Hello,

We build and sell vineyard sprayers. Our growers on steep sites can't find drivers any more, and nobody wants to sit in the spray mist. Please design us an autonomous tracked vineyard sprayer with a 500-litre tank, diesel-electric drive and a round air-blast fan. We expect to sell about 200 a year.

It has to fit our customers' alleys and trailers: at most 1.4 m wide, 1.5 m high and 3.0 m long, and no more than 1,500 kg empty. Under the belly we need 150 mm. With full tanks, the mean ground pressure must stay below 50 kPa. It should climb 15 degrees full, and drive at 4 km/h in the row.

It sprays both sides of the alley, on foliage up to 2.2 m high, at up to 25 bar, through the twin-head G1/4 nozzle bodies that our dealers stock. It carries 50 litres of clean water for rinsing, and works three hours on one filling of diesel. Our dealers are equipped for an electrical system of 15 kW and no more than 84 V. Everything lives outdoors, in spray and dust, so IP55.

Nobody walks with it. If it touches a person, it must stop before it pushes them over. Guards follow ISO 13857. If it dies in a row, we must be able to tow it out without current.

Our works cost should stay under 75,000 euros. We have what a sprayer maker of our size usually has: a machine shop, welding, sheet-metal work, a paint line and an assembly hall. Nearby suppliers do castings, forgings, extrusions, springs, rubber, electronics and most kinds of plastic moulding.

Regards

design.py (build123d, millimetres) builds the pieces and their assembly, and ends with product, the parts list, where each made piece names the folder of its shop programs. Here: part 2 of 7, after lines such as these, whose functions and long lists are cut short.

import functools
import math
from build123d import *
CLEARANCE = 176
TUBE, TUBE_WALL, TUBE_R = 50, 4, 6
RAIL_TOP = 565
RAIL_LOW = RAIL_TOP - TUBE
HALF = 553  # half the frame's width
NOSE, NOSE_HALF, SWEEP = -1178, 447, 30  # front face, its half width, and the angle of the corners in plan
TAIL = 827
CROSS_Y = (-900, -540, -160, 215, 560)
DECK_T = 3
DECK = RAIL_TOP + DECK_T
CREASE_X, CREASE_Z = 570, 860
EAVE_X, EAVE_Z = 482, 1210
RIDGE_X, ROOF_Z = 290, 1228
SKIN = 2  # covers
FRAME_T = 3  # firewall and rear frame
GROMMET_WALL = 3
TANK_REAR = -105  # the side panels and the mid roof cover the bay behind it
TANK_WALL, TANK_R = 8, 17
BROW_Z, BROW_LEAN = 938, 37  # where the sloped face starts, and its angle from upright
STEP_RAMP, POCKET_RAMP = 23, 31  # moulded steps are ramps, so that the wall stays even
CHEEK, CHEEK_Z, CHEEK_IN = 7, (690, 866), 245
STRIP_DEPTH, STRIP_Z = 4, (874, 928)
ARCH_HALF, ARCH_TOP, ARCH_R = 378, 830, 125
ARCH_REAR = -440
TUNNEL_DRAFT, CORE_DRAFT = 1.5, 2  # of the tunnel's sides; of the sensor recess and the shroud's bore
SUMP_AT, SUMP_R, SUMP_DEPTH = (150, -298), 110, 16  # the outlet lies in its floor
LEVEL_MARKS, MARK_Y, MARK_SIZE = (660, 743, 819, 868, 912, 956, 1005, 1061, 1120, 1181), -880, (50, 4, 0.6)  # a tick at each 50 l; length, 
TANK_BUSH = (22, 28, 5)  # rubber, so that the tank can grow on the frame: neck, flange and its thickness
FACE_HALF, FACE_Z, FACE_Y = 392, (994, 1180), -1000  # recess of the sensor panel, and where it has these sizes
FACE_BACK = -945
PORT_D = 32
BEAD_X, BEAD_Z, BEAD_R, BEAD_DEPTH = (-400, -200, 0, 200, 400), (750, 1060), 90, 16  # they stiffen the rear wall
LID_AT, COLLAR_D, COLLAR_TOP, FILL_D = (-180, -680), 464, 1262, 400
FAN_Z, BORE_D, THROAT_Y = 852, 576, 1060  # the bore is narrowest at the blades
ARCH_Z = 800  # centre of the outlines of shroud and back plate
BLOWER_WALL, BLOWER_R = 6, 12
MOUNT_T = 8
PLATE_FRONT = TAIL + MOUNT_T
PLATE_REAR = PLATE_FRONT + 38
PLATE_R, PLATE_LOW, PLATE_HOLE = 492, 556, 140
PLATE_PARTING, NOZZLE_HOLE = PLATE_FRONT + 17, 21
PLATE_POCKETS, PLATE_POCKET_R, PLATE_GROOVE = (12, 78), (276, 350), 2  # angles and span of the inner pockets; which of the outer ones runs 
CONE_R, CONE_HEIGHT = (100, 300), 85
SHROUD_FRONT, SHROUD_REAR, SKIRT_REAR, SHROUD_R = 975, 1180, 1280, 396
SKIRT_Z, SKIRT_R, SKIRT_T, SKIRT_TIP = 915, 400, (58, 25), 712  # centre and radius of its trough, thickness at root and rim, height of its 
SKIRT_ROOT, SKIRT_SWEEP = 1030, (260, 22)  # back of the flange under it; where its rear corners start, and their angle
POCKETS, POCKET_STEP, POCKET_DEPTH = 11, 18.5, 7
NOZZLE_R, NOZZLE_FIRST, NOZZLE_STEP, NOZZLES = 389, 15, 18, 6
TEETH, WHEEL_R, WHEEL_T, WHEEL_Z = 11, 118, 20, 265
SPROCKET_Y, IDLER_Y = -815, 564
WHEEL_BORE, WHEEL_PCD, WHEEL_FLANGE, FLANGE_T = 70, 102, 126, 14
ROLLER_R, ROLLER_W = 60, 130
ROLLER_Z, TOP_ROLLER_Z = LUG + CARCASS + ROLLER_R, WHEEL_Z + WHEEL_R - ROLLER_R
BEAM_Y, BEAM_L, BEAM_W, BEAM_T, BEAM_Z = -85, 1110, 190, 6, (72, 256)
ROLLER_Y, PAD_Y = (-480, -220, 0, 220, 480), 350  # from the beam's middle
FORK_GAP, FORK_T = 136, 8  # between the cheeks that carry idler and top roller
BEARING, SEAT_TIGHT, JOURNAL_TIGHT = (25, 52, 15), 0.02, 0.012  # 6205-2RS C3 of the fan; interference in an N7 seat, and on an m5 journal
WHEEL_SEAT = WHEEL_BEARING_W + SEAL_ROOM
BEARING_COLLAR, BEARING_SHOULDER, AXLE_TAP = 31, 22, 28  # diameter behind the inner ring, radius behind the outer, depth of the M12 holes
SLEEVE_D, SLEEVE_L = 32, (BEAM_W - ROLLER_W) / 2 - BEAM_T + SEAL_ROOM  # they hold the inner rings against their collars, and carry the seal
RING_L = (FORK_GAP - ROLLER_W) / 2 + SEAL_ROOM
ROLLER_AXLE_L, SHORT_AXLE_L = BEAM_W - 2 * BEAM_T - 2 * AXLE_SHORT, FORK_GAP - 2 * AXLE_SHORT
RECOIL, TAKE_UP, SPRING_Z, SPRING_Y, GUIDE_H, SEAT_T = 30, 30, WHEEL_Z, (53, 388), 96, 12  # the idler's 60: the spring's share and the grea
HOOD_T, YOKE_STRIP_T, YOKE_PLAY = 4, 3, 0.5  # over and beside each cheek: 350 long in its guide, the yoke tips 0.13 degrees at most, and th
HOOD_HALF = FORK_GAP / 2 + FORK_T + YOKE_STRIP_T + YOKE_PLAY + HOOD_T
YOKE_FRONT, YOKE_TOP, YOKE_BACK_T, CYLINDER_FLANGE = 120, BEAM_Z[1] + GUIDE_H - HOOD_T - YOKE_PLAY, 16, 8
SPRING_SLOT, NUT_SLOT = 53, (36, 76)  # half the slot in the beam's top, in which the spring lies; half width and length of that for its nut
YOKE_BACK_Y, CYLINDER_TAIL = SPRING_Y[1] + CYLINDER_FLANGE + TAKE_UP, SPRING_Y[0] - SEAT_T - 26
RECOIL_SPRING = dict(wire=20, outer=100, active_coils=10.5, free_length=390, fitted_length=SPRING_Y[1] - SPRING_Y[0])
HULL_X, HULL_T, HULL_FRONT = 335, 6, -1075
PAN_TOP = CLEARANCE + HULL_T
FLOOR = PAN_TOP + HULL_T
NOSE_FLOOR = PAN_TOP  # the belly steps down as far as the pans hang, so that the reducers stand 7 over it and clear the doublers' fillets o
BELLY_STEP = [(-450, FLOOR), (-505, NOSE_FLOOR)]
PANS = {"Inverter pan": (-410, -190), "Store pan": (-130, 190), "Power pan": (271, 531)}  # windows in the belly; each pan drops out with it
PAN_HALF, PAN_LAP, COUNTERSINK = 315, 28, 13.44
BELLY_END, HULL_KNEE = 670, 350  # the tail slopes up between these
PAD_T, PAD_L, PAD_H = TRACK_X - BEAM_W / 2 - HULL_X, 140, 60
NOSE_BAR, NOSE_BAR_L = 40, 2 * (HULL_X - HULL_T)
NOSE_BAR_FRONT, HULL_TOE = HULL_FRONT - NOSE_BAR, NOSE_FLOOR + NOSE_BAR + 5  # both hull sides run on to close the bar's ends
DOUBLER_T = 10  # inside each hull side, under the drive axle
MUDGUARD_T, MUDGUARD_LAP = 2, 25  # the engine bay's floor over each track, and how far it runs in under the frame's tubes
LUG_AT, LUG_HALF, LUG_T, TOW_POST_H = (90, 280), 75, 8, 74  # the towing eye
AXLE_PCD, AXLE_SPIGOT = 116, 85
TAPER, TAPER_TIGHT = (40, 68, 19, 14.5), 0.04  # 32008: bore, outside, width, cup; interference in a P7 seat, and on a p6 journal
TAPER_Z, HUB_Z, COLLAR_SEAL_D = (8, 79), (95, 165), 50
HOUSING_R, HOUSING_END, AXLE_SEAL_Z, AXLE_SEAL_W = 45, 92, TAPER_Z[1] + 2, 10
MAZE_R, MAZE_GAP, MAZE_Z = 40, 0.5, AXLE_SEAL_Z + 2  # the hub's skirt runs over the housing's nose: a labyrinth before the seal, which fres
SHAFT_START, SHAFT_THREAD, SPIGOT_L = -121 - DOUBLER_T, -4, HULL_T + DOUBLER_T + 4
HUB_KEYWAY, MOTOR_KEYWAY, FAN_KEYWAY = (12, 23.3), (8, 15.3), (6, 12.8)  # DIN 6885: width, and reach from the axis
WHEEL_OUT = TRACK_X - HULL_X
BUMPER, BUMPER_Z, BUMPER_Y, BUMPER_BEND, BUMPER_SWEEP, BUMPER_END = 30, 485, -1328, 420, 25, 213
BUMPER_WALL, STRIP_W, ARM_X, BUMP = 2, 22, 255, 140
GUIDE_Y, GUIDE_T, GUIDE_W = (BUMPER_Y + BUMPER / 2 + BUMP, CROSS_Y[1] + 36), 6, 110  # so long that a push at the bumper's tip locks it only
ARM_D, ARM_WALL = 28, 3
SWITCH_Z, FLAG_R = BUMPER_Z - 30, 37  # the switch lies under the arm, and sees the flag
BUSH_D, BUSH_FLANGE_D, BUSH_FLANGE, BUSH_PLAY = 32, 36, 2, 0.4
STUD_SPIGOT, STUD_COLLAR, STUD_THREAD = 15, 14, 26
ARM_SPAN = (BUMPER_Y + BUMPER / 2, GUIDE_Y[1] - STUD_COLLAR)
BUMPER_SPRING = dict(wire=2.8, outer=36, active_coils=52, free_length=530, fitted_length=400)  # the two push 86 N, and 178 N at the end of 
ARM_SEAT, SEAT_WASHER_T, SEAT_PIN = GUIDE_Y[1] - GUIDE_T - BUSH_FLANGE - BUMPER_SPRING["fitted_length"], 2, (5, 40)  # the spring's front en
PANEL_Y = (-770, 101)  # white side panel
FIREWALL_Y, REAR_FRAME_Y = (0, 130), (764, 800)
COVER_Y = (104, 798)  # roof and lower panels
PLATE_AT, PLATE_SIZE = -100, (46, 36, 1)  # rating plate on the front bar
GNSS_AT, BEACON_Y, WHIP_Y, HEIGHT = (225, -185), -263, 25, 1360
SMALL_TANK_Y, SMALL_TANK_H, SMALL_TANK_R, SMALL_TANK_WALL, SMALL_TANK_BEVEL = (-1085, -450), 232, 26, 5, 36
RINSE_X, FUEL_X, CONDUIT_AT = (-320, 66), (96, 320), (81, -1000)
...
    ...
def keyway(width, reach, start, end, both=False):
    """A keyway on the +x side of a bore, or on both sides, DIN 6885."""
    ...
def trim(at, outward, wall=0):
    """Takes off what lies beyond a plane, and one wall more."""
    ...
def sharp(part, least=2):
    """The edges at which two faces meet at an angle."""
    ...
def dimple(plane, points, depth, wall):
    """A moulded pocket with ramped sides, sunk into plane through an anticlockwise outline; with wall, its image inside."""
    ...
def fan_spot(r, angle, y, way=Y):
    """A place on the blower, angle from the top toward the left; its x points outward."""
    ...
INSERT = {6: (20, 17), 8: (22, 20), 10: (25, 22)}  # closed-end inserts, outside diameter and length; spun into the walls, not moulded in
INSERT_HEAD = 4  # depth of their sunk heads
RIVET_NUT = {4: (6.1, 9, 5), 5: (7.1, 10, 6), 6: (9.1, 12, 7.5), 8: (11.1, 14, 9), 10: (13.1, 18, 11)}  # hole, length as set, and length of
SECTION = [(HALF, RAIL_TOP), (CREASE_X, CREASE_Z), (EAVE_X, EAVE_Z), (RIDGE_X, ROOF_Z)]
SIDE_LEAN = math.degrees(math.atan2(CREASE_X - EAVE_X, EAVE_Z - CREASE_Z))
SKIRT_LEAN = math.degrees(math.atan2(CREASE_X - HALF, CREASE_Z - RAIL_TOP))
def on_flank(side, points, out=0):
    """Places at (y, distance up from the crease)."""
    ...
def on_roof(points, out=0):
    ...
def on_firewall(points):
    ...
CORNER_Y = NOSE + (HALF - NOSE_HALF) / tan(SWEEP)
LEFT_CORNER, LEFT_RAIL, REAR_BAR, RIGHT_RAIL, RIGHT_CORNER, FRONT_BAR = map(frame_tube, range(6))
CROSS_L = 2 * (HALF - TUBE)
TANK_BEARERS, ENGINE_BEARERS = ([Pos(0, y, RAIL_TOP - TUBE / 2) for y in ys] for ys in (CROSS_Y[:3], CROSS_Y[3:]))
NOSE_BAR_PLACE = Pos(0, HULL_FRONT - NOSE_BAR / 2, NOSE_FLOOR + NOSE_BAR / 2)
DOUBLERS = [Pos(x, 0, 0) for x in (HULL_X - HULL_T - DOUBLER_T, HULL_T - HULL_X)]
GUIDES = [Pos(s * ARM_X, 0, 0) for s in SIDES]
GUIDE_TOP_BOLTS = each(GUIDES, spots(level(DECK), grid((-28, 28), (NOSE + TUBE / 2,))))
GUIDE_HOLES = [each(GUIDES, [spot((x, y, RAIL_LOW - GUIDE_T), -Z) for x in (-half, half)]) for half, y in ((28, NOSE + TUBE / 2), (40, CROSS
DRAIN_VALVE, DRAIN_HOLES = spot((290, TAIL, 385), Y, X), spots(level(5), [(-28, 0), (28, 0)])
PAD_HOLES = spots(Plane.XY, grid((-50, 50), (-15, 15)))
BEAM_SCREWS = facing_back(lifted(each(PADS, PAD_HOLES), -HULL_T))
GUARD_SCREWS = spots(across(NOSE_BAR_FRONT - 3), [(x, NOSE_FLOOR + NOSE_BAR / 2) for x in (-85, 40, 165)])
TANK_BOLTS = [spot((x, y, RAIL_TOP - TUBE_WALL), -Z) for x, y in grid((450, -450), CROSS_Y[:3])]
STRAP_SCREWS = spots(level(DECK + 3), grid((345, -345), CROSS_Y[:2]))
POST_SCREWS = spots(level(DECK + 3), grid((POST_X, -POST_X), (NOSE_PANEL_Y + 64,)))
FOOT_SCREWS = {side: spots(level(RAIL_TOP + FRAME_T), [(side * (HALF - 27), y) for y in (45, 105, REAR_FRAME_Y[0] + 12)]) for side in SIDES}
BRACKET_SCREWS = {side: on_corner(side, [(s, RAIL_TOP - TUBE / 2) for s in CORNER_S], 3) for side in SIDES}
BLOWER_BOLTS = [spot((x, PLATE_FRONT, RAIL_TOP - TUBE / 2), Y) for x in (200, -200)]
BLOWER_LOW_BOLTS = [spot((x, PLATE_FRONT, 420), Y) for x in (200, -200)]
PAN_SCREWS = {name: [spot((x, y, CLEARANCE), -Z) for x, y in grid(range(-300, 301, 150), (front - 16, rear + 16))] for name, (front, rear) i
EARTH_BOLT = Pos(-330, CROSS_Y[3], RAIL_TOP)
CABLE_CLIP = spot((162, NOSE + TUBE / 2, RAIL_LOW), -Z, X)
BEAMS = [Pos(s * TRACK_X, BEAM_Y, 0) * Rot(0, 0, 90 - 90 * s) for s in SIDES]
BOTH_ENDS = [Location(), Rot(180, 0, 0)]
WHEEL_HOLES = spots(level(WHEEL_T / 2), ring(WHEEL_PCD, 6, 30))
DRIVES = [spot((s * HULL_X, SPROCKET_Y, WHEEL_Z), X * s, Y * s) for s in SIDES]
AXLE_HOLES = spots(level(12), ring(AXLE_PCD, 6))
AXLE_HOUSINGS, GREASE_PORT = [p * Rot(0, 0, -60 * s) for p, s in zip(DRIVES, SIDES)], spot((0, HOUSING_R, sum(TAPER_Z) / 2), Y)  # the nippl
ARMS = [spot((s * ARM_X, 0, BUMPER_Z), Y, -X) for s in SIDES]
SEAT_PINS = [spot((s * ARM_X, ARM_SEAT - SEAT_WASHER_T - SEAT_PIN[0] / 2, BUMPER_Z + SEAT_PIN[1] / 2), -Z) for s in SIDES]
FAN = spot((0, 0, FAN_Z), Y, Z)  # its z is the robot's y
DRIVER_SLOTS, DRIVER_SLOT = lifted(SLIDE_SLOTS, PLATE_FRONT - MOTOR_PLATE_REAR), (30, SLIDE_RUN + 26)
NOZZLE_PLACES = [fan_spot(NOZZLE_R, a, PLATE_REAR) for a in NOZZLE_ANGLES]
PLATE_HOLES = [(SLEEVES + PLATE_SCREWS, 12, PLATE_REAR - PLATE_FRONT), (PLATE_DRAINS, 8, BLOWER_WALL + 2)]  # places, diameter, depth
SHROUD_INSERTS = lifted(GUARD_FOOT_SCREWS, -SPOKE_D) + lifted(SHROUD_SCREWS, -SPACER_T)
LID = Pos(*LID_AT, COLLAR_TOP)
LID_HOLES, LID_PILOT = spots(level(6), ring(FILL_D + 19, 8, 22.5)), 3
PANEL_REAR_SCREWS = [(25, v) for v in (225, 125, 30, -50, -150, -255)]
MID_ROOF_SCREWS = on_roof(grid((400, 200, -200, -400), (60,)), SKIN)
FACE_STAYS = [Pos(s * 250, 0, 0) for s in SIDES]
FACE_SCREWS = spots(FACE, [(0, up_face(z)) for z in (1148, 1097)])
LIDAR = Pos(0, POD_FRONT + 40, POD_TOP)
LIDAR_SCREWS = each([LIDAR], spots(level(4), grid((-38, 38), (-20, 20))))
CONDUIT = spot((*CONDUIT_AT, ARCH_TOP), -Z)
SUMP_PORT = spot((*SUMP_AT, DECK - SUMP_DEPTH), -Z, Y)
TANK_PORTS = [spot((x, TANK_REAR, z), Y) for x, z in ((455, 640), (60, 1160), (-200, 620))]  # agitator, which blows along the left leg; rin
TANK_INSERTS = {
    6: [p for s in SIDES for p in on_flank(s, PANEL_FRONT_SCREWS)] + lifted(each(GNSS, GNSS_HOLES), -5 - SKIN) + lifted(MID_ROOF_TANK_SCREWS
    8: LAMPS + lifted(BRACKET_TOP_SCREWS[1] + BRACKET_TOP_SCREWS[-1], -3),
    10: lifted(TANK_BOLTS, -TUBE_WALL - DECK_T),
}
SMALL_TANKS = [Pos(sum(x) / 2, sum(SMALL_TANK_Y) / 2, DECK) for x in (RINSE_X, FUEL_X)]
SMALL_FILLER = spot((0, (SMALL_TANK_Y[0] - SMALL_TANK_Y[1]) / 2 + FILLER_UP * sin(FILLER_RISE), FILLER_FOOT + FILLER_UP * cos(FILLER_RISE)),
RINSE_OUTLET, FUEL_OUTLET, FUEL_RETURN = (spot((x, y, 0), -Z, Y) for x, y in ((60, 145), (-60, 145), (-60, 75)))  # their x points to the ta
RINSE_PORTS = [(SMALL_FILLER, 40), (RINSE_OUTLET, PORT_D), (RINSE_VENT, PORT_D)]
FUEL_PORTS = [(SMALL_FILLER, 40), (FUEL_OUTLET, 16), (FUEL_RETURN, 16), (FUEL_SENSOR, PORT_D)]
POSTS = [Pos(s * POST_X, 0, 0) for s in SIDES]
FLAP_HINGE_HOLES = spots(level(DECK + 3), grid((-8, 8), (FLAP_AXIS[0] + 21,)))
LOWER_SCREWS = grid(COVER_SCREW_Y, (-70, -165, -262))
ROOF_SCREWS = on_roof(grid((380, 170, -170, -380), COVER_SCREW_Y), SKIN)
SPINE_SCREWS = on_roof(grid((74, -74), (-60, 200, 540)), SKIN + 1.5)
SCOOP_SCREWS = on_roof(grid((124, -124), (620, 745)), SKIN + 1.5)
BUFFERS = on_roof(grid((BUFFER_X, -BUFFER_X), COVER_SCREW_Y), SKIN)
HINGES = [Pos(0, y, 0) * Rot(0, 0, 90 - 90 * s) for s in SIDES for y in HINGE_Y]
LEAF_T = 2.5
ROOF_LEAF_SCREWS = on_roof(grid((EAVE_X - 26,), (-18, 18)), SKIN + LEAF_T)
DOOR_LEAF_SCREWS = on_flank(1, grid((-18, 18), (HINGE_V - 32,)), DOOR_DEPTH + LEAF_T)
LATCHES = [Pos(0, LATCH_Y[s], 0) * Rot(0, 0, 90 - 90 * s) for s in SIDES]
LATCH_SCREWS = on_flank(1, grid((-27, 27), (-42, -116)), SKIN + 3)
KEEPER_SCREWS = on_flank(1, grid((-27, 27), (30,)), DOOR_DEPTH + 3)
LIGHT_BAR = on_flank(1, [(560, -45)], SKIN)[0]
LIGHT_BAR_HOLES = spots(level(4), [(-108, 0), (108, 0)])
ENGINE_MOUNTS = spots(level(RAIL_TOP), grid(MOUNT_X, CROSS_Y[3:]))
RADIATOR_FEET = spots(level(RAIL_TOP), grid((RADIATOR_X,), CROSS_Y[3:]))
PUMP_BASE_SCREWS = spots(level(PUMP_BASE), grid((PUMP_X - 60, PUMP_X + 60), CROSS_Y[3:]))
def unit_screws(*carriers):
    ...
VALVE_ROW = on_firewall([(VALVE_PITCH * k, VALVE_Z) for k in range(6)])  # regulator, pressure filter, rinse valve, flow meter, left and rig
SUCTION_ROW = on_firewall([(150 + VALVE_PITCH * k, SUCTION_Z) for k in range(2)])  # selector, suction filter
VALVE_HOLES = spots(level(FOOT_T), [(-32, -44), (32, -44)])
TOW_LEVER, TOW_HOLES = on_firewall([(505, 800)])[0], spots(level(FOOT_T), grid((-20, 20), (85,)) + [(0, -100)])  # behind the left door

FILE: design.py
VALVE_SCREWS = each(VALVE_ROW + SUCTION_ROW, VALVE_HOLES) + unit_screws("Firewall") + each([TOW_LEVER], TOW_HOLES)
CONTROL_BOX = on_firewall([(-230, 920)])[0]
BOX_SIZE = (330, 170, 70)
BOX_HOLES = spots(level(5), grid((-130, 130), (-97, 97)))
BOX_LID_HOLES = spots(level(BOX_SIZE[2] + 8), grid((-156, 156), (-76, 76)))
BOARD = Pos(-60, 10, 12)
BOARD_SCREWS = each([BOARD], spots(level(BOARD_SIZE[2]), grid(*BOARD_HOLES)))
NAVIGATOR = Pos(92, 10, 12)
NAVIGATOR_HOLES = spots(level(3), grid((-35, 35), (-56, 56)))
GROMMETS = {  # by their bore: thickness of the wall, and places
    60: (FRAME_T, on_firewall([(455, 640), (-60, 1120)])),
    50: (FRAME_T, on_firewall([(60, 1160), (-200, 620)])),
    44: (HULL_T, [spot((s * 285, TAIL, 455), Y) for s in SIDES]),  # the hoses to the manifolds
    40: (SKIN + FRAME_T, on_roof([(0, WHIP_Y + 11)], SKIN)),  # the leads to the roof
    24: (DECK_T, spots(level(DECK), [CONDUIT_AT, (0, -1100)])),  # the leads down into the hull
    10: (SKIN, on_roof(grid((GNSS_AT[0], -GNSS_AT[0]), (-70,)), SKIN) + [LIDAR * Pos(0, 52)]),
}


def between(places, ys):
    return [p for p in places if ys[0] < p.position.Y < ys[1]]


COVER_NUTS = on_flank(1, LOWER_SCREWS) + on_flank(-1, LOWER_SCREWS) + lifted(ROOF_SCREWS + BUFFERS, -SKIN)
RIVETED = {  # tubes and sheets too thin to tap: the places of their rivet nuts, by thread, on the face that they are set from
    "Left rail-1": {8: lifted(FOOT_SCREWS[1], -FRAME_T)},
    "Right rail-1": {8: lifted(FOOT_SCREWS[-1], -FRAME_T)},
    "Front bar-1": {5: [CABLE_CLIP]},
    "Nose bar-1": {8: lifted(GUARD_SCREWS, -3)},
    **{f"Corner rail-{k + 1}": {8: lifted(BRACKET_SCREWS[side], -3)} for k, side in enumerate(SIDES)},
    **{f"Tank bearer-{k + 1}": {8: lifted(STRAP_SCREWS[k::2], -3 - DECK_T) + lifted(GUIDE_HOLES[1], -GUIDE_T) * (k == 1)} for k in (0, 1)},
    **{f"Engine bearer-{k + 1}": {8: RADIATOR_FEET[k::2] + lifted(PUMP_BASE_SCREWS[k::2], RAIL_TOP - PUMP_BASE) + [EARTH_BOLT] * (k == 0), 10: ENGINE_MOUNTS[k::2]} for k in (0, 1)},
    "Deck-1": {5: lifted(each(POSTS, FLAP_HINGE_HOLES), -3), 6: lifted(POST_SCREWS, -3)},
    **{f"Panel stay-{k + 1}": {5: each([stay], lifted(FACE_SCREWS, -SKIN))} for k, stay in enumerate(FACE_STAYS)},
    "Sensor pod-1": {4: lifted(LIDAR_SCREWS, -4)},
    "Firewall-1": {5: between(COVER_NUTS, FIREWALL_Y), 6: on_flank(1, PANEL_REAR_SCREWS) + on_flank(-1, PANEL_REAR_SCREWS) + lifted(MID_ROOF_SCREWS, -SKIN) + lifted(VALVE_SCREWS, -FOOT_T) + lifted(each([CONTROL_BOX], BOX_HOLES), -5)},
    "Rear frame-1": {5: between(COVER_NUTS, REAR_FRAME_Y)},
    "Mid roof-1": {5: lifted(between(SPINE_SCREWS, PANEL_Y), -1.5)},
    "Roof-1": {5: lifted(between(SPINE_SCREWS, COVER_Y) + SCOOP_SCREWS, -1.5) + lifted(each(HINGES, ROOF_LEAF_SCREWS), -LEAF_T)},
    **{f"{name} door-1": {5: lifted(each(HINGES[2 * k:2 * k + 2], DOOR_LEAF_SCREWS), -LEAF_T) + lifted(each([LATCHES[k]], KEEPER_SCREWS), -3)} for k, name in enumerate(("Left", "Right"))},
    "Left lower panel-1": {4: lifted(each([LIGHT_BAR], LIGHT_BAR_HOLES), -4), 5: lifted(each(LATCHES[:1], LATCH_SCREWS), -3)},
    "Right lower panel-1": {5: lifted(each(LATCHES[1:], LATCH_SCREWS), -3)},
}
RIVET_NUTS = {d: [p for nuts in RIVETED.values() for p in nuts.get(d, ())] for d in RIVET_NUT}


def rivet_holes(host, frame=Location()):
    for d, places in RIVETED[host].items():
        drill(local(frame, places), RIVET_NUT[d][0], TUBE_WALL + 1)


def grommet_holes(*bores):
    for bore in bores:
        wall, places = GROMMETS[bore]
        drill(places, bore + 2 * GROMMET_WALL + 0.2, wall + 1)


# ---------------------------------------------------------------- moulded bodies


def arch_outline(grow=0, y=NOSE):
    draft = (y - NOSE) * tan(TUNNEL_DRAFT)
    return shrunk(both_sides([(ARCH_HALF + 8 - draft, 470), (ARCH_HALF - 14 - draft, ARCH_TOP - 12, ARCH_R), (150 - draft, ARCH_TOP, 1500)]), -grow)


def face_outline(grow=0, y=FACE_Y):
    low, high = FACE_Z
    return shrunk(both_sides([(150, low, 900), (FACE_HALF - 62, low + 16, 62), (FACE_HALF + 12, high - 30, 36), (150, high, 1200)]), (y - FACE_Y) * tan(CORE_DRAFT) - grow)


def hollow_cutter(section, back, wall):
    """A drafted pocket from the nose to y = back, round at its floor."""
    with BuildPart() as cutter:
        add(Solid.make_loft([(across(y) * outline(section(wall, y))).outer_wire() for y in (NOSE - 60, back + wall)], ruled=True))
        fillet(cutter.faces().sort_by(Axis.Y)[-1].edges(), 12 + wall)
    return cutter.part


def cheek(side, wall):
    """The raised band round a front corner."""
    (low, high), run, shift = CHEEK_Z, 1 / tan(STEP_RAMP), wall * tan(STEP_RAMP / 2)
    back = Vector(side * sin(SWEEP), cos(SWEEP), 0)
    corner, out = Vector(side * NOSE_HALF, NOSE, 0), Vector(side * cos(SWEEP), -sin(SWEEP), 0)
    plan = [(side * 120, NOSE), (corner.X, NOSE, TANK_R), tuple(corner + back * 205)[:2], (side * 120, NOSE + 205 * cos(SWEEP))][::side]
    sections = [(low + shift - (CHEEK + 3) * run, -3), (low + shift, CHEEK), (high - shift, CHEEK), (high - shift + (CHEEK + 6) * run, -6)]
    with BuildPart() as band:
        add(Solid.make_loft([(level(z) * outline(shrunk(plan, wall - proud))).outer_wire() for z, proud in sections], ruled=True))
        inward = Vector(-side * cos(35), 0, -sin(35))
        trim((side * CHEEK_IN, NOSE - CHEEK, ARCH_TOP + 10), -Y * cos(STEP_RAMP) + inward * sin(STEP_RAMP), wall)
        trim(corner + out * CHEEK + back * 172, out * cos(STEP_RAMP) + back * sin(STEP_RAMP), wall)
        clear = TANK_R + 4 + shift
        add(Solid.make_loft([(across(NOSE + wall + h) * outline(arch_outline(clear - h * run))).outer_wire() for h in (3, -12)], ruled=True), mode=CUT)
        pad(across(NOSE + wall + 3), outline(arch_outline(clear + wall + 8)), -300, CUT)
    return band.part


@functools.cache
def tank_body(wall=0):
    """The spray tank's outside; with a wall, the room inside it."""
    with BuildPart() as body:
        pad(across(TANK_REAR - wall), outline(shrunk(both_sides(SECTION), wall)), TANK_REAR - NOSE - 2 * wall)
        trim((0, 0, DECK), -Z, wall)
        trim((0, NOSE, BROW_Z), (0, -cos(BROW_LEAN), sin(BROW_LEAN)), wall)
        for side in SIDES:
            out = Vector(side * cos(SWEEP), -sin(SWEEP), 0)
            trim((side * NOSE_HALF, NOSE, CREASE_Z), out, wall)
            trim((side * NOSE_HALF, NOSE, CREASE_Z + 40), out * cos(SIDE_LEAN + 2) + Z * sin(SIDE_LEAN + 2), wall)
        add(hollow_cutter(arch_outline, ARCH_REAR, wall), mode=CUT)
        add(hollow_cutter(face_outline, FACE_BACK, wall), mode=CUT)
        fillet(sharp(body.part), TANK_R - wall)
        collar, foot = COLLAR_D / 2, ROOF_Z + 4
        neck = [(0, EAVE_Z - 15 - wall), (collar + 56, EAVE_Z - 15 - wall), (collar + 56, foot - 56 * tan(STEP_RAMP)), (collar, foot, 8), (collar, COLLAR_TOP, TANK_R), (0, COLLAR_TOP)]
        spin([(u if neck[k][0] else 0, v, r) for k, (u, v, r) in enumerate(shrunk(neck, wall))], Pos(*LID_AT))
        floor, rim = DECK - SUMP_DEPTH, SUMP_R + 14
        sump = [(0, floor), (SUMP_R - SUMP_DEPTH / tan(POCKET_RAMP), floor, TANK_R), (rim, DECK + 14 * tan(POCKET_RAMP)), (rim, DECK + 40), (0, DECK + 40)]
        spin([(u if sump[k][0] else 0, v, r) for k, (u, v, r) in enumerate(shrunk(sump, wall))], Pos(*SUMP_AT))
        fillet(body.edges().filter_by(GeomType.CIRCLE).filter_by(lambda e: e.is_closed and e.arc_center == Vector(*SUMP_AT, DECK + wall)), TANK_R + wall)
        low, high = STRIP_Z
        strip = [(NOSE - 3, low - 3 / tan(STEP_RAMP)), (NOSE + STRIP_DEPTH, low + STRIP_DEPTH / tan(STEP_RAMP)), (NOSE + STRIP_DEPTH, high - STRIP_DEPTH / tan(STEP_RAMP)), (NOSE - 3, high + 3 / tan(STEP_RAMP))]
        pad(along(-HALF), outline(shrunk(strip, -wall)), 2 * HALF, CUT)
        for side in SIDES:
            add(cheek(side, wall))
        (low, high), r = BEAD_Z, BEAD_R + wall
        for x in BEAD_X:
            spin([(0, low - r), (r, low - r, r), (r, high + r, r), (0, high + r)], Pos(x, TANK_REAR + BEAD_R - BEAD_DEPTH), CUT)
        if not wall:
            length, height, depth = MARK_SIZE
            slot(on_flank(1, [(MARK_Y, (z - CREASE_Z) / cos(SIDE_LEAN if z > CREASE_Z else SKIRT_LEAN)) for z in LEVEL_MARKS]), height, length, depth)
    return body.part


def round_top(radius, low):
    """An outline that is a half circle above ARCH_Z and runs through the corners low on its left."""
    return both_sides([*low, (radius, ARCH_Z + radius, radius)])


@functools.cache
def shroud_body(wall=0):
    """The fan shroud with its skirt; with a wall, the room inside it."""
    edge = BLOWER_R - wall * 11 / 12
    trough = spot((0, 0, SKIRT_Z), Y)
    with BuildPart() as body:
        pad(across(SKIRT_REAR - wall), outline(shrunk(round_top(SHROUD_R, [(70, 440, 200), (SHROUD_R, PLATE_LOW + 16, 30)]), wall)), SKIRT_REAR - SHROUD_FRONT - 2 * wall)
        root, rim = (SKIRT_R + t for t in SKIRT_T)
        spin(shrunk([(rim, SKIRT_REAR + 10), (root, SKIRT_ROOT, 95), (700, SKIRT_ROOT), (700, SKIRT_REAR + 10)], -wall), trough, CUT)
        with BuildPart(mode=CUT) as scoop:
            with BuildSketch(across(SKIRT_REAR + 20)):
                with Locations((0, SKIRT_Z)):
                    Circle(SKIRT_R + wall)
                add(box_outline(-600, 600, SKIRT_TIP - wall, 1500))
                fillet([v for v in vertices() if abs(v.X) < SHROUD_R], 20 - wall)
            extrude(amount=SKIRT_REAR + 20 - SHROUD_REAR + wall)
            fillet(scoop.faces().sort_by(Axis.Y)[0].edges(), 8 + wall)
        for side in SIDES:
            trim((side * SKIRT_SWEEP[0], SKIRT_REAR, 0), (side * sin(SKIRT_SWEEP[1]), cos(SKIRT_SWEEP[1]), 0), wall)
        front, rear = ((BORE_D / 2 + wall + abs(y - THROAT_Y) * tan(CORE_DRAFT), y) for y in (SHROUD_FRONT - 10, SHROUD_REAR + 10))
        spin([(0, front[1]), front, (BORE_D / 2 + wall, THROAT_Y, 300), rear, (0, rear[1])], FAN, CUT)
        fillet(sharp(body.part), edge)
        with BuildPart(mode=CUT) as pockets:
            for k in range(POCKETS):
                angle = (k - POCKETS // 2) * POCKET_STEP
                out = Vector(sin(angle), 0, cos(angle))
                plane = Plane(Vector(0, SHROUD_REAR, ARCH_Z) + out * (SHROUD_R + 1), x_dir=Y, z_dir=out)
                add(dimple(plane, [(-128, -25), (20, -50), (20, 50), (-128, 25)], POCKET_DEPTH + 1, wall))
                lip = Plane(plane.from_local_coords((0, 0, -POCKET_DEPTH - 1)), x_dir=Y - out, z_dir=Y + out)  # the pocket's floor is broken at the rear edge
                add(dimple(lip, [(-18, -38), (18, -38), (18, 38), (-18, 38)], 4.5, wall))
    return body.part


def nozzle_core(wall):
    """Two drafted pins that meet at the parting: the plate's wall runs through each nozzle's hole, and its hollow stays shut."""
    waist, edge = NOZZLE_HOLE / 2 + wall, BLOWER_WALL + 0.5 - wall * 11 / 12
    front, rear = ([(0, y - s * 3), (waist + edge + 2, y - s * 3), (waist + edge + 2, y), (waist + abs(y - PLATE_PARTING) * tan(CORE_DRAFT), y, edge)] for y, s in ((PLATE_FRONT + wall, 1), (PLATE_REAR - wall, -1)))
    with BuildPart() as core:
        spin([*front, (waist, PLATE_PARTING), *rear[::-1]])
    return core.part


@functools.cache
def plate_body(wall=0):
    """The back plate with its deflector cone; with a wall, the room inside it."""
    hole, (top, foot), (inner, outer) = PLATE_HOLE / 2, CONE_R, PLATE_POCKET_R
    profile = [(hole, PLATE_FRONT, BLOWER_R), (600, PLATE_FRONT), (600, PLATE_REAR), (foot - 45, PLATE_REAR, 50), (top + 20, PLATE_REAR + CONE_HEIGHT, 30), (hole, PLATE_REAR + CONE_HEIGHT, BLOWER_R)]
    with BuildPart() as body:
        spin(shrunk(profile, wall), spot((0, 0, FAN_Z), Y))
        rim = round_top(PLATE_R, [(PLATE_R - 118, PLATE_LOW, 30), (PLATE_R, PLATE_LOW + 112, 30)])
        pad(across(PLATE_REAR + 200), outline(shrunk(rim, wall)), 300, Mode.INTERSECT)
        fillet(sharp(body.part), BLOWER_R - wall * 11 / 12)
        for side in SIDES:
            for k in range(NOZZLES):
                angle = side * (NOZZLE_FIRST + NOZZLE_STEP * (k + 0.5))
                plane = Plane(fan_spot(0, angle, PLATE_REAR))
                reach = PLATE_R - (FAN_Z - ARCH_Z) * max(cos(angle), 0) - 26
                start, half = (inner, 11) if k == PLATE_GROOVE else (reach - 62, 17)
                add(dimple(plane, [(start, -half), (reach, -27), (reach, 27), (start, half)], 5, wall), mode=CUT)
            for angle in PLATE_POCKETS:
                add(dimple(Plane(fan_spot(0, side * angle, PLATE_REAR)), [(inner, -22), (outer, -30), (outer, 30), (inner, 22)], 5, wall), mode=CUT)
        add(placed(nozzle_core(wall), lifted(NOZZLE_PLACES, -PLATE_REAR)), mode=CUT)
    return body.part


def small_tank_body(width, wall=0):
    with BuildPart() as body:
        with Locations((0, 0, SMALL_TANK_H / 2)):
            Box(width - 2 * wall, SMALL_TANK_Y[1] - SMALL_TANK_Y[0] - 2 * wall, SMALL_TANK_H - 2 * wall)
        trim(SMALL_FILLER.position, way_of(SMALL_FILLER), wall)
        for side in SIDES:
            trim((side * width / 2, 0, SMALL_TANK_H - SMALL_TANK_BEVEL), (side, 0, 1), wall)
        fillet(body.edges(), SMALL_TANK_R - wall)
    return body.part


def small_tank(span, ports):
    with BuildPart() as tank:
        add(small_tank_body(span[1] - span[0]))
        add(small_tank_body(span[1] - span[0], SMALL_TANK_WALL), mode=CUT)
        for place, d in ports:
            drill([place], d, 10)
    return tank.part


def make_rinse_tank():  # 50 l
    return small_tank(RINSE_X, RINSE_PORTS)


def make_fuel_tank():  # 25 l
    return small_tank(FUEL_X, FUEL_PORTS)


def insert_holes(places, d, wall):
    with Locations(*places):
        CounterSinkHole(INSERT[d][0] / 2, INSERT[d][0] / 2 + INSERT_HEAD, wall + 2, 90)


def make_spray_tank():
    with BuildPart() as tank:
        add(tank_body())
        add(tank_body(TANK_WALL), mode=CUT)
        drill([LID], FILL_D, 12)
        drill(each([LID], LID_HOLES), LID_PILOT, TANK_WALL + 8)
        for d, places in TANK_INSERTS.items():
            insert_holes(places, d, TANK_WALL)
        drill([SUMP_PORT, *TANK_PORTS], PORT_D, 12)
        drill([CONDUIT], CONDUIT_D, 185, 6)
    return tank.part


def make_shroud():
    with BuildPart() as shroud:
        add(shroud_body())
        add(shroud_body(BLOWER_WALL), mode=CUT)
        insert_holes(SHROUD_INSERTS, 8, BLOWER_WALL)
    return shroud.part


def make_back_plate():
    with BuildPart() as plate:
        add(plate_body())
        add(plate_body(BLOWER_WALL), mode=CUT)
        for places, d, depth in PLATE_HOLES:
            drill(places, d, depth + 1)
    return plate.part


# ---------------------------------------------------------------- frame, hull and bumper


def tube_section(size, wall, r):
    return box_outline(-size / 2, size / 2, -size / 2, size / 2, r) - box_outline(wall - size / 2, size / 2 - wall, wall - size / 2, size / 2 - wall, max(r - wall, 0))


def square_tube(length, start=0, end=0, size=TUBE):
    """A tube along x, with a mitre at each end."""
    pad(along(-length / 2 - size), tube_section(size, TUBE_WALL, TUBE_R), length + 2 * size)
    trim((-length / 2, 0, 0), (-cos(start), sin(start), 0))
    trim((length / 2, 0, 0), (cos(end), -sin(end), 0))


def rim_tube(tube, name, bolts=()):
    with BuildPart() as rail:
        square_tube(*tube[1:])
        rivet_holes(name, tube[0])
        if bolts:
            drill(local(tube[0], bolts), 9, DECK_T + TUBE + 1)
    return rail.part


def make_left_rail():
    return rim_tube(LEFT_RAIL, "Left rail-1")


def make_right_rail():
    return rim_tube(RIGHT_RAIL, "Right rail-1")


def make_corner_rail():
    return rim_tube(LEFT_CORNER, "Corner rail-1")


def make_front_bar():
    return rim_tube(FRONT_BAR, "Front bar-1", GUIDE_TOP_BOLTS)


def make_rating_plate():
    width, height, thick = PLATE_SIZE
    with BuildPart() as plate:
        block(-width / 2, width / 2, -height / 2, height / 2, 0, thick, 3)
    return plate.part


def make_rear_bar():
    with BuildPart() as bar:
        square_tube(*REAR_BAR[1:])
        drill(local(REAR_BAR[0], BLOWER_BOLTS), 20.2, 70)
    return bar.part


def make_crush_tube():
    """Keeps a bolt from squeezing the rear bar."""
    with BuildPart() as tube:
        spin([(7, 0), (10, 0), (10, TUBE), (7, TUBE)])
    return tube.part


def make_tank_bearer():
    with BuildPart() as bearer:
        square_tube(CROSS_L)
        drill(local(TANK_BEARERS[0], TANK_BOLTS[::3]), TANK_BUSH[0], TUBE_WALL + 1)
        drill(local(TANK_BEARERS[0], TANK_BOLTS[::3]), TANK_BUSH[1] + 2, -1, TUBE)  # bushes and heads pass the lower wall, and clamp only the upper
        rivet_holes("Tank bearer-2", TANK_BEARERS[1])
    return bearer.part


def make_engine_bearer():
    with BuildPart() as bearer:
        square_tube(CROSS_L)
        rivet_holes("Engine bearer-1", ENGINE_BEARERS[0])
    return bearer.part


def make_nose_bar():
    with BuildPart() as bar:
        square_tube(NOSE_BAR_L, size=NOSE_BAR)
        rivet_holes("Nose bar-1", NOSE_BAR_PLACE)
    return bar.part


def make_tow_post():
    with BuildPart() as post:
        square_tube(TOW_POST_H, size=NOSE_BAR)
    return post.part


def make_belly():
    with BuildPart() as belly:
        pad(along(-HULL_X), folded([(BELLY_END + 8, FLOOR), *BELLY_STEP, (HULL_FRONT - NOSE_BAR / 2, NOSE_FLOOR)], HULL_T, 8), 2 * HULL_X)
        for name, window in PANS.items():
            block(-PAN_HALF, PAN_HALF, *window, PAN_TOP, FLOOR, 8, CUT)
            drill(PAN_SCREWS[name], 6, 2 * HULL_T + 1)
        drill(spots(level(FLOOR), grid((0,), (-800, 620))), 22, 2 * HULL_T + 1)  # drains
    return belly.part


def belly_pan(name, drains=()):
    front, rear = PANS[name]
    with BuildPart() as pan:
        block(-HULL_X + 4, HULL_X - 4, front - PAN_LAP, rear + PAN_LAP, CLEARANCE, PAN_TOP, 12)
        with Locations(*PAN_SCREWS[name]):
            CounterSinkHole(3.3, COUNTERSINK / 2, HULL_T + 1, 90)
        drill(unit_screws(name), 6, FOOT_T + HULL_T + 1)
        drill([Pos(0, front + 7, PAN_TOP)], 14, HULL_T + 1)  # drain
        for x in drains:
            drill(spots(level(PAN_TOP), [(x, front + 15), (x, rear - 15)]), 30, HULL_T + 1)
    return pan.part


def make_inverter_pan():
    return belly_pan("Inverter pan")


def make_store_pan():
    return belly_pan("Store pan")


def make_power_pan():
    return belly_pan("Power pan", (-90, 120))

def make_battery_tray():
    with BuildPart() as tray:
        block(*TRAY_X, CROSS_Y[4] + TUBE / 2, TAIL - TUBE, TRAY_TOP - HULL_T, TRAY_TOP, 6)
        drill(unit_screws("Battery tray"), 6, FOOT_T + HULL_T + 1)
    return tray.part


def hull_side(side, front):
    k = SIDES.index(side)
    with BuildPart() as plate:
        pad(along(side * HULL_X), outline([*front, (TAIL, RAIL_LOW), (TAIL, HULL_KNEE), (BELLY_END, FLOOR), *BELLY_STEP]), -side * HULL_T)
        drill(DRIVES[k:k + 1], AXLE_SPIGOT + 0.5, 10)
        drill(each(DRIVES[k:k + 1], AXLE_HOLES), 11, 20)
        drill(BEAM_SCREWS[8 * k:8 * k + 8], 13.5, 10)
    return plate.part


def make_left_hull_side():
    front = SPROCKET_Y - 80
    return hull_side(1, [(NOSE_BAR_FRONT, NOSE_FLOOR), (NOSE_BAR_FRONT, HULL_TOE), (front, HULL_TOE, 50), (front, 400, 40), (CROSS_Y[0] - 40, RAIL_LOW)])


def make_right_hull_side():
    return hull_side(-1, [(NOSE_BAR_FRONT, NOSE_FLOOR), (NOSE_BAR_FRONT, HULL_TOE), (HULL_FRONT + 50, HULL_TOE, 12), (HULL_FRONT - 20, RAIL_LOW)])


def make_axle_doubler():
    """Takes the axle's tilting moment to the belly and the two front bearers."""
    front, rear = SPROCKET_Y - 80, CROSS_Y[1] + TUBE / 2
    with BuildPart() as plate:
        pad(along(0), outline([(front, NOSE_FLOOR), (front, 400, 40), (CROSS_Y[0] - TUBE / 2, RAIL_LOW), (rear, RAIL_LOW), (rear, NOSE_FLOOR)]), DOUBLER_T)
        pad(along(0), box_outline(rear - 170, rear - 50, FLOOR + 80, RAIL_LOW - 60, 50), DOUBLER_T, CUT)
        drill(local(DOUBLERS[0], DRIVES[:1]), AXLE_SPIGOT + 0.5, 20)
        drill(local(DOUBLERS[0], each(DRIVES[:1], AXLE_HOLES)), 11, 30)
    return plate.part


def make_bulkhead():
    inside = HULL_X - HULL_T
    with BuildPart() as plate:
        pad(across(HULL_T / 2), box_outline(-inside, inside, FLOOR, 440), HULL_T)
        for x0, x1 in ((-290, -25), (25, 290)):
            pad(across(HULL_T), box_outline(x0, x1, 250, 400, 30), 2 * HULL_T, CUT)
    return plate.part


def make_hull_end():
    inside = HULL_X - HULL_T
    with BuildPart() as plate:
        pad(along(-inside), folded([(BELLY_END, FLOOR), (TAIL, HULL_KNEE), (TAIL, RAIL_LOW)], HULL_T, 8), 2 * inside)
        drill(BLOWER_LOW_BOLTS, 13.5, 20)
        grommet_holes(44)
        slot(DRIVER_SLOTS, *DRIVER_SLOT, MOUNT_T + HULL_T + 1)
        drill([DRAIN_VALVE], 26, HULL_T + 1)
        drill(each([DRAIN_VALVE], DRAIN_HOLES), 6, HULL_T + 6)
    return plate.part


def make_beam_pad():
    with BuildPart() as bar:
        block(-PAD_L / 2, PAD_L / 2, -PAD_H / 2, PAD_H / 2, 0, PAD_T)
        drill(lifted(PAD_HOLES, PAD_T), 13.5, PAD_T + 1)
    return bar.part


def make_mudguard():
    """The same plate, turned over, serves the right."""
    front, rear, outer = CROSS_Y[2] - TUBE / 2, TAIL - TUBE + MUDGUARD_LAP, HALF - TUBE + MUDGUARD_LAP
    with BuildPart() as guard:
        block(HULL_X, outer, front, rear, -MUDGUARD_T / 2, MUDGUARD_T / 2, 4)
        drill([Pos(TANK_BOLTS[2].position.X, CROSS_Y[2], MUDGUARD_T / 2)], TANK_BUSH[1] + 6, MUDGUARD_T)
        drill(spots(level(MUDGUARD_T / 2), [(HALF - TUBE - 15, y + TUBE) for y in CROSS_Y[2:]]), 14, MUDGUARD_T)  # drains
    return guard.part


def make_radiator_post():
    """Stands on an engine bearer and stays the radiator's head."""
    (outer, inner), x = RADIATOR_POST_X, RADIATOR_X
    with BuildPart() as post:
        pad(across(RADIATOR_POST_T / 2), outline([(outer, RAIL_TOP), (inner, RAIL_TOP), (x + 18, RADIATOR_STAY_Z + 20, 12), (x - 20, RADIATOR_STAY_Z + 20, 12), (outer, RAIL_TOP + 60, 100)]), RADIATOR_POST_T)
        rod((x, -RADIATOR_POST_T, RADIATOR_STAY_Z), Y, 9, 2 * RADIATOR_POST_T, CUT)
    return post.part


def make_deck():
    with BuildPart() as deck:
        pad(level(RAIL_TOP), outline(shrunk(both_sides([(NOSE_HALF, NOSE), (HALF, CORNER_Y), (HALF, TANK_REAR + 6)]), 6), 0), DECK_T)
        drill(TANK_BOLTS, TANK_BUSH[0], 10)
        drill(GUIDE_TOP_BOLTS, 9, 4)
        rod((*SUMP_AT, RAIL_TOP), Z, 2 * SUMP_R + 12, DECK_T, CUT)
        drill(STRAP_SCREWS, 9, 10)
        rivet_holes("Deck-1")
        drill([SMALL_TANKS[1] * FUEL_RETURN], 28.5, 1, 4)  # a fitting locates each small tank
        drill([SMALL_TANKS[0] * RINSE_OUTLET], 54.5, 1, 4)
        pad(Plane(SMALL_TANKS[0] * RINSE_OUTLET), box_outline(0, RINSE_TAIL.position.X + 4, -15, 15, 3), DECK_T, CUT)
        pad(Plane(SMALL_TANKS[1] * FUEL_OUTLET), box_outline(-22, COCK_TAIL.position.X + 6, -22, 22, 12), DECK_T, CUT)
        grommet_holes(24)
    return deck.part


def make_motor_guard():
    front, (x, z) = NOSE_BAR_FRONT - 3, LUG_AT
    with BuildPart() as guard:
        pad(along(-115), folded([(front + 60, 430), (front, 400), (front, PAN_TOP)], 3, 4), 315)
        drill(GUARD_SCREWS, 9, 5)
        pad(across(NOSE_BAR_FRONT), box_outline(x - LUG_HALF - 2, x + LUG_HALF + 2, z - 2, z + LUG_T + 2, 2), 3, CUT)
    return guard.part


def make_nose_lug():
    """It passes through the guard, and is welded round three sides of the tow post."""
    half = NOSE_BAR / 2
    with BuildPart() as lug:
        pad(Plane.XY, outline(both_sides([(30, -55, 24), (LUG_HALF, 0, 6), (half + 16, NOSE_BAR - TUBE_R, 6), (half, NOSE_BAR - TUBE_R), (half, 0, TUBE_R)])), LUG_T)
        rod((0, -30, 0), Z, 22, LUG_T, CUT)
    return lug.part


def bumper_line(forward=0):
    """Centre line of the bumper's tube, or a line in front of it."""
    end = (BUMPER_BEND + BUMPER_END * cos(BUMPER_SWEEP), BUMPER_END * sin(BUMPER_SWEEP))
    points = beside(both_sides([end, (BUMPER_BEND, 0)]), forward)
    return points, [0, 120 + forward, 120 + forward, 0]


def make_bumper():
    with BuildPart() as bumper:
        path = corners(*bumper_line(), False)
        sweep(Plane(path @ 0, x_dir=Z, z_dir=path % 0) * tube_section(BUMPER, BUMPER_WALL, BUMPER_WALL + 1), path)
    return bumper.part


def make_bumper_cap():
    with BuildPart() as cap:
        block(-BUMPER / 2, BUMPER / 2, -BUMPER / 2, BUMPER / 2, 0, 2, BUMPER_WALL + 1)
    return cap.part


def make_bumper_arm():
    with BuildPart() as arm:
        spin([(ARM_D / 2 - wall, z) for wall, span in ((0, ARM_SPAN), (ARM_WALL, ARM_SPAN[::-1])) for z in span])
        drill(local(ARMS[0], facing_back(SEAT_PINS[:1])), *SEAT_PIN)
    return arm.part


def make_bumper_stud():
    """Closes the arm's tube and carries the flag; the weld lies in its chamfer, and is dressed flush."""
    spigot, start = ARM_D / 2 - ARM_WALL - 0.15, -STUD_COLLAR - STUD_SPIGOT
    with BuildPart() as stud:
        spin(chamfered([(0, start), (spigot, start, 1), (spigot, -STUD_COLLAR), (ARM_D / 2, -STUD_COLLAR, 2), (ARM_D / 2, 0, 1), (8, 0), (8, STUD_THREAD, 1.5), (0, STUD_THREAD)]))
    return stud.part


def make_bumper_guide():
    """Its bolt holes are wide: it lines up on the arm, and is then drawn tight. The bumper ends its stroke on the front leg."""
    front, rear = GUIDE_Y
    with BuildPart() as guide:
        pad(along(-GUIDE_W / 2), folded([(rear, SWITCH_Z - 14), (rear, RAIL_LOW), (front, RAIL_LOW), (front, BUMPER_Z - 34)], GUIDE_T, 6), GUIDE_W)
        rod((0, front - 1, BUMPER_Z), Y, BUSH_D, 10, CUT)
        rod((0, rear + 1, BUMPER_Z), -Y, BUSH_D, 10, CUT)
        rod((0, rear + 1, SWITCH_Z), -Y, 12, 10, CUT)
        drill(local(GUIDES[0], GUIDE_HOLES[0][:2] + GUIDE_HOLES[1][:2]), 11, GUIDE_T + 1)
    return guide.part


def make_bumper_flag():
    with BuildPart() as flag:
        spin([(8.25, 0), (FLAG_R, 0), (FLAG_R, 3), (8.25, 3)])
    return flag.part


def coil(spring):
    outer = spring["outer"] / 2
    with BuildPart() as room:
        spin([(outer - spring["wire"], 0), (outer, 0), (outer, spring["fitted_length"]), (outer - spring["wire"], spring["fitted_length"])])
    return room.part


def make_bumper_spring():
    return coil(BUMPER_SPRING)


# ---------------------------------------------------------------- undercarriage


def beam_cuts():
    """What the beam's two walls share: arches, sloped ends and the axles' holes."""
    low, half, end = BEAM_Z[0], BEAM_W / 2, BEAM_L / 2
    for s in SIDES:
        pad(along(-half), outline([(s * 35, low - 5), (s * 110, 185, 14), (s * 185, low - 5)]), BEAM_W, CUT)
        pad(along(-half), outline([(s * (end - 40), low - 5), (s * (end + 5), low - 5), (s * (end + 5), low + 45)]), BEAM_W, CUT)
    drill([spot((half, y, ROLLER_Z), X) for y in ROLLER_Y], 13, BEAM_W + 1)


def make_track_beam():
    """Top and outer wall of the beam."""
    low, top = BEAM_Z
    half, end, seat = BEAM_W / 2, BEAM_L / 2, SPRING_Y[0] - SEAT_T - BEAM_Y
    with BuildPart() as beam:
        pad(across(end), folded([(half, low), (half, top), (-half, top)], BEAM_T, 8), BEAM_L)
        beam_cuts()
        for s in SIDES:
            pad(level(top - 10), outline(both_sides([(NUT_SLOT[0], s * (seat - NUT_SLOT[1]), 12), (NUT_SLOT[0], s * seat), (SPRING_SLOT, s * seat), (SPRING_SLOT, s * (end + 30))])), 12, CUT)  # room for nut, spring and idler; in front it sheds soil
        drill([spot((half, y + step, 178), X) for y in (-PAD_Y, PAD_Y) for step in (-105, 0, 105)], 54, 8)
    return beam.part


def make_beam_wall():
    with BuildPart() as wall:
        pad(along(-BEAM_W / 2), box_outline(-BEAM_L / 2, BEAM_L / 2, BEAM_Z[0], BEAM_Z[1] - BEAM_T), BEAM_T)
        beam_cuts()
        drill(local(BEAMS[0], BEAM_SCREWS[:8]), 13.5, 50)
    return wall.part


def make_beam_rib():
    """One at each end of a nut plate ties the beam's outer wall and top to it."""
    half, top = BEAM_W / 2 - BEAM_T, BEAM_Z[1] - BEAM_T
    with BuildPart() as rib:
        pad(across(BEAM_T / 2), outline([(-half, 150), (half, 150), (half, top - 9), (half - 9, top), (-half, top)]), BEAM_T)
        rod((0, -BEAM_T, SPRING_Z), Y, 2 * SPRING_SLOT + 4, 2 * BEAM_T, CUT)
    return rib.part


def make_nut_plate():
    with BuildPart() as plate:
        block(-PAD_L / 2, PAD_L / 2, -PAD_H / 2 + 1, PAD_H / 2 - 1, 0, 12, 4)
        drill(lifted(PAD_HOLES, 12), 12, 13)
    return plate.part


def make_roller_strap():
    """Ties the outer ends of two neighbouring axles."""
    reach = ROLLER_Y[4] - PAD_Y
    with BuildPart() as strap:
        pad(Plane.XY, outline(both_sides([(reach + 22, -20, 18), (reach + 22, 20, 18), (45, 44, 60)])), 6)
        pad(Plane.XY, box_outline(-reach + 40, reach - 40, -4, 14, 9), 6, CUT)
        drill(spots(level(6), [(-reach, 0), (reach, 0)]), 13, 7)
    return strap.part


def make_roller_post():
    low = BEAM_Z[1] - TOP_ROLLER_Z
    with BuildPart() as post:
        pad(Plane.XY, outline(both_sides([(48, low), (20, 22, 16)])), FORK_T)
        rod((0, 0, 0), Z, 13, FORK_T, CUT)
    return post.part


def hood(y0, y1, height):
    """An upturned channel on top of the beam."""
    half, low = HOOD_HALF, BEAM_Z[1]
    pad(across(y1), folded([(half, low), (half, low + height), (-half, low + height), (-half, low)], HOOD_T, HOOD_T), y1 - y0)


def make_sprocket_hood():
    front = BEAM_Y - BEAM_L / 2 + 5
    with BuildPart() as part:
        hood(front, front + 190, 74)
        block(-52, 52, front + 30, front + 160, BEAM_Z[1] + 60, BEAM_Z[1] + 80, 36, CUT)
    return part.part


def make_yoke_guide():
    with BuildPart() as guide:
        hood(SPRING_Y[0], BEAM_Y + BEAM_L / 2, GUIDE_H)
        pad(level(YOKE_TOP), box_outline(-30, 30, BEAM_Y + BEAM_L / 2 - 80, IDLER_Y, 16), 20, CUT)  # room for the idler
    return guide.part


def make_spring_seat():
    """Its tongue bears on the end of the beam's slot."""
    half, tongue, low = HOOD_HALF - HOOD_T / 2, SPRING_SLOT - 1, BEAM_Z[1]
    with BuildPart() as seat:
        pad(across(SPRING_Y[0]), outline(both_sides([(tongue, SPRING_Z - 56, 30), (tongue, low), (half, low), (half, low + GUIDE_H, 8)])), SEAT_T)
        rod((0, SPRING_Y[0], SPRING_Z), -Y, 23, SEAT_T, CUT)
    return seat.part


def make_yoke_cheek():
    end, shoulder, sole = IDLER_Y + 26, BEAM_Y + BEAM_L / 2 + RECOIL + TAKE_UP + 2, BEAM_Z[1] + 0.3
    with BuildPart() as cheek:
        pad(along(-FORK_T / 2), outline([(YOKE_FRONT, sole), (shoulder, sole), (shoulder, WHEEL_Z - 32), (end, WHEEL_Z - 32, 8), (end, WHEEL_Z + 20), (end - 64, YOKE_TOP), (YOKE_FRONT, YOKE_TOP)]), FORK_T)
        rod((-FORK_T, IDLER_Y, WHEEL_Z), X, 13, 2 * FORK_T, CUT)
    return cheek.part


def make_yoke_strip():
    """Plug-welded to a cheek, it slides on the guide's side, clear of the bend."""
    front, rear, middle = YOKE_FRONT + 4, BEAM_Y + BEAM_L / 2 - 4, BEAM_Z[1] + GUIDE_H / 2
    with BuildPart() as strip:
        pad(along(-YOKE_STRIP_T / 2), box_outline(front, rear, middle - 20, middle + 20, 8), YOKE_STRIP_T)
        drill(spots(along(YOKE_STRIP_T / 2), grid((front + 25, (front + rear) / 2, rear - 25), (middle,))), 14, YOKE_STRIP_T)
    return strip.part


def make_yoke_back():
    half, tongue, low = FORK_GAP / 2, SPRING_SLOT - 3, BEAM_Z[1] + 2
    with BuildPart() as back:
        pad(across(YOKE_BACK_Y), outline(both_sides([(tongue, SPRING_Z - 30, 16), (tongue, low), (half, low), (half, YOKE_TOP - 6)])), -YOKE_BACK_T)
        rod((0, YOKE_BACK_Y, SPRING_Z), Y, 16, YOKE_BACK_T, CUT)
    return back.part


def make_recoil_spring():
    return coil(RECOIL_SPRING)


def bearing_bore(half):
    """The inside of a hub from its end to its middle: a seat for a seal and a 4205, and a shoulder."""
    seat = (BEARING[1] - SEAT_TIGHT) / 2
    return [(seat, half, 0.8), (seat, half - WHEEL_SEAT), (BEARING_SHOULDER, half - WHEEL_SEAT)]


def make_roller():
    """Three flanges: the track's horns run in the two grooves."""
    half = ROLLER_W / 2
    with BuildPart() as roller:
        spin(chamfered(two_ended([(ROLLER_R - 2, 11), (35, 11), (35, 38), (ROLLER_R, 38), (ROLLER_R, half, 2), *bearing_bore(half)])))
    return roller.part


def wheel_axle(length):
    """It stands still, so the inner rings slide on: a g6 fit."""
    shoulder, journal = ROLLER_W / 2 - WHEEL_SEAT, BEARING[0] / 2 - 0.007
    with BuildPart() as axle:
        spin(chamfered(two_ended([(BEARING_COLLAR / 2, shoulder), (journal, shoulder), (journal, length / 2, 1), (0, length / 2)])))
        drill(lifted(BOTH_ENDS, length / 2), 12, AXLE_TAP)
    return axle.part


def make_roller_axle():
    return wheel_axle(ROLLER_AXLE_L)


def make_short_axle():
    return wheel_axle(SHORT_AXLE_L)


def axle_sleeve(length):
    bore = BEARING[0] / 2 + 0.1
    with BuildPart() as sleeve:
        spin(chamfered([(bore, 0), (SLEEVE_D / 2, 0, 0.5), (SLEEVE_D / 2, length, 0.5), (bore, length)]))
    return sleeve.part


def make_axle_sleeve():
    return axle_sleeve(SLEEVE_L)


def make_axle_ring():
    return axle_sleeve(RING_L)


def make_idler_hub():
    half, face, spigot = ROLLER_W / 2, -WHEEL_T / 2, WHEEL_BORE / 2 - 0.1
    with BuildPart() as hub:
        far_end = [(r, -z, *c) for r, z, *c in reversed(bearing_bore(half))]
        spin(chamfered([(spigot, -half, 1), (spigot, face - FLANGE_T), (WHEEL_FLANGE / 2, face - FLANGE_T, 1), (WHEEL_FLANGE / 2, face, 1), (spigot, face), (spigot, half, 1), *bearing_bore(half), *far_end]))
        drill(WHEEL_HOLES, 10, WHEEL_T + 15)
    return hub.part


def wheel_holes():
    rod((0, 0, -WHEEL_T), Z, WHEEL_BORE + 0.2, 2 * WHEEL_T, CUT)
    drill(WHEEL_HOLES, 11, WHEEL_T + 1)


def make_idler():
    with BuildPart() as idler:
        Cylinder(WHEEL_R, WHEEL_T)
        wheel_holes()
        drill(spots(level(WHEEL_T / 2), ring(168, 6)), 32, WHEEL_T + 1)
    return idler.part


def make_sprocket():
    with BuildPart() as sprocket:
        with BuildSketch(level(-WHEEL_T / 2)):
            Circle(WHEEL_R)
            with PolarLocations(0, TEETH, 90):
                add(outline([(WHEEL_R - 10, -20), (WHEEL_R + 20, -8, 4), (WHEEL_R + 20, 8, 4), (WHEEL_R - 10, 20)]))
        extrude(amount=WHEEL_T)
        wheel_holes()
    return sprocket.part


def make_axle_housing():
    cup, inner, outer = (TAPER[1] - TAPER_TIGHT) / 2, TAPER_Z[0] + TAPER[2], TAPER_Z[1] - TAPER[2]
    nose = [(HOUSING_R, AXLE_SEAL_Z, 0.5), (MAZE_R, AXLE_SEAL_Z), (MAZE_R, HOUSING_END, 1), (cup, HOUSING_END, 1)]
    with BuildPart() as housing:
        spin(chamfered([(AXLE_SPIGOT / 2, -SPIGOT_L, 1), (AXLE_SPIGOT / 2, 0), (70, 0, 1), (70, 12, 1), (HOUSING_R, 12), *nose, (cup, outer), (30, outer), (30, inner), (cup, inner), (cup, -SPIGOT_L, 1)]))
        drill(AXLE_HOLES, 11, 13)
        drill([GREASE_PORT], 6, HOUSING_R / 2)
    return housing.part


DRIVE_KEYS = [(35, 10, 5, SHAFT_START + 4, SHAFT_START + 104), (40, 12, 5, 98, 161)]  # shaft, width, depth, from, to; the hub has two, face to face
SLIP_SEATS = [(34.96, SHAFT_START, SHAFT_THREAD), (39.96, HUB_Z[0], HUB_Z[1] - 1)]  # in the reducer, and in the hub
TIGHT_JOURNAL = (TAPER[0] + TAPER_TIGHT, TAPER_Z[1] - TAPER[2], TAPER_Z[1])  # diameter, from, to


def make_drive_shaft():
    """In the reducer's hollow shaft, M40 x 1.5 for the lock nut, a sliding and a tight journal, the seal's collar, the hub's seat."""
    end, collar, (tight, step, shoulder) = HUB_Z[1] - 1, COLLAR_SEAL_D / 2, TIGHT_JOURNAL
    inner, outer = (d / 2 for d, *_ in SLIP_SEATS)
    with BuildPart() as shaft:
        spin(chamfered([(0, SHAFT_START), (inner, SHAFT_START, 1.5), (inner, SHAFT_THREAD), (20, SHAFT_THREAD, 1.2), (20, step - 1), (tight / 2, step), (tight / 2, shoulder), (collar, shoulder, 0.5), (collar, HUB_Z[0], 1), (outer, HUB_Z[0]), (outer, end, 1), (0, end)]))
        keyseat(*DRIVE_KEYS[0])
        for side in SIDES:
            keyseat(*DRIVE_KEYS[1], side)
        drill([Pos(0, 0, end)], 12, 30)
    return shaft.part


def make_sprocket_hub():
    face, spigot = WHEEL_OUT - WHEEL_T / 2, WHEEL_BORE / 2 - 0.1
    skirt = [(MAZE_R + MAZE_GAP, HUB_Z[0]), (MAZE_R + MAZE_GAP, MAZE_Z, 0.5), (HOUSING_R, MAZE_Z, 0.5)]
    with BuildPart() as hub:
        spin(chamfered([*skirt, (HOUSING_R, face - FLANGE_T), (WHEEL_FLANGE / 2, face - FLANGE_T, 1), (WHEEL_FLANGE / 2, face, 1), (spigot, face), (spigot, HUB_Z[1], 1), (20, HUB_Z[1], 0.5), (20, HUB_Z[0], 0.5)]))
        keyway(*HUB_KEYWAY, *HUB_Z, both=True)
        drill(lifted(WHEEL_HOLES, WHEEL_OUT), 10, WHEEL_T + 15)
    return hub.part


def make_hub_washer():
    with BuildPart() as washer:
        spin([(6.5, 0), (30, 0), (30, 6), (6.5, 6)])
    return washer.part
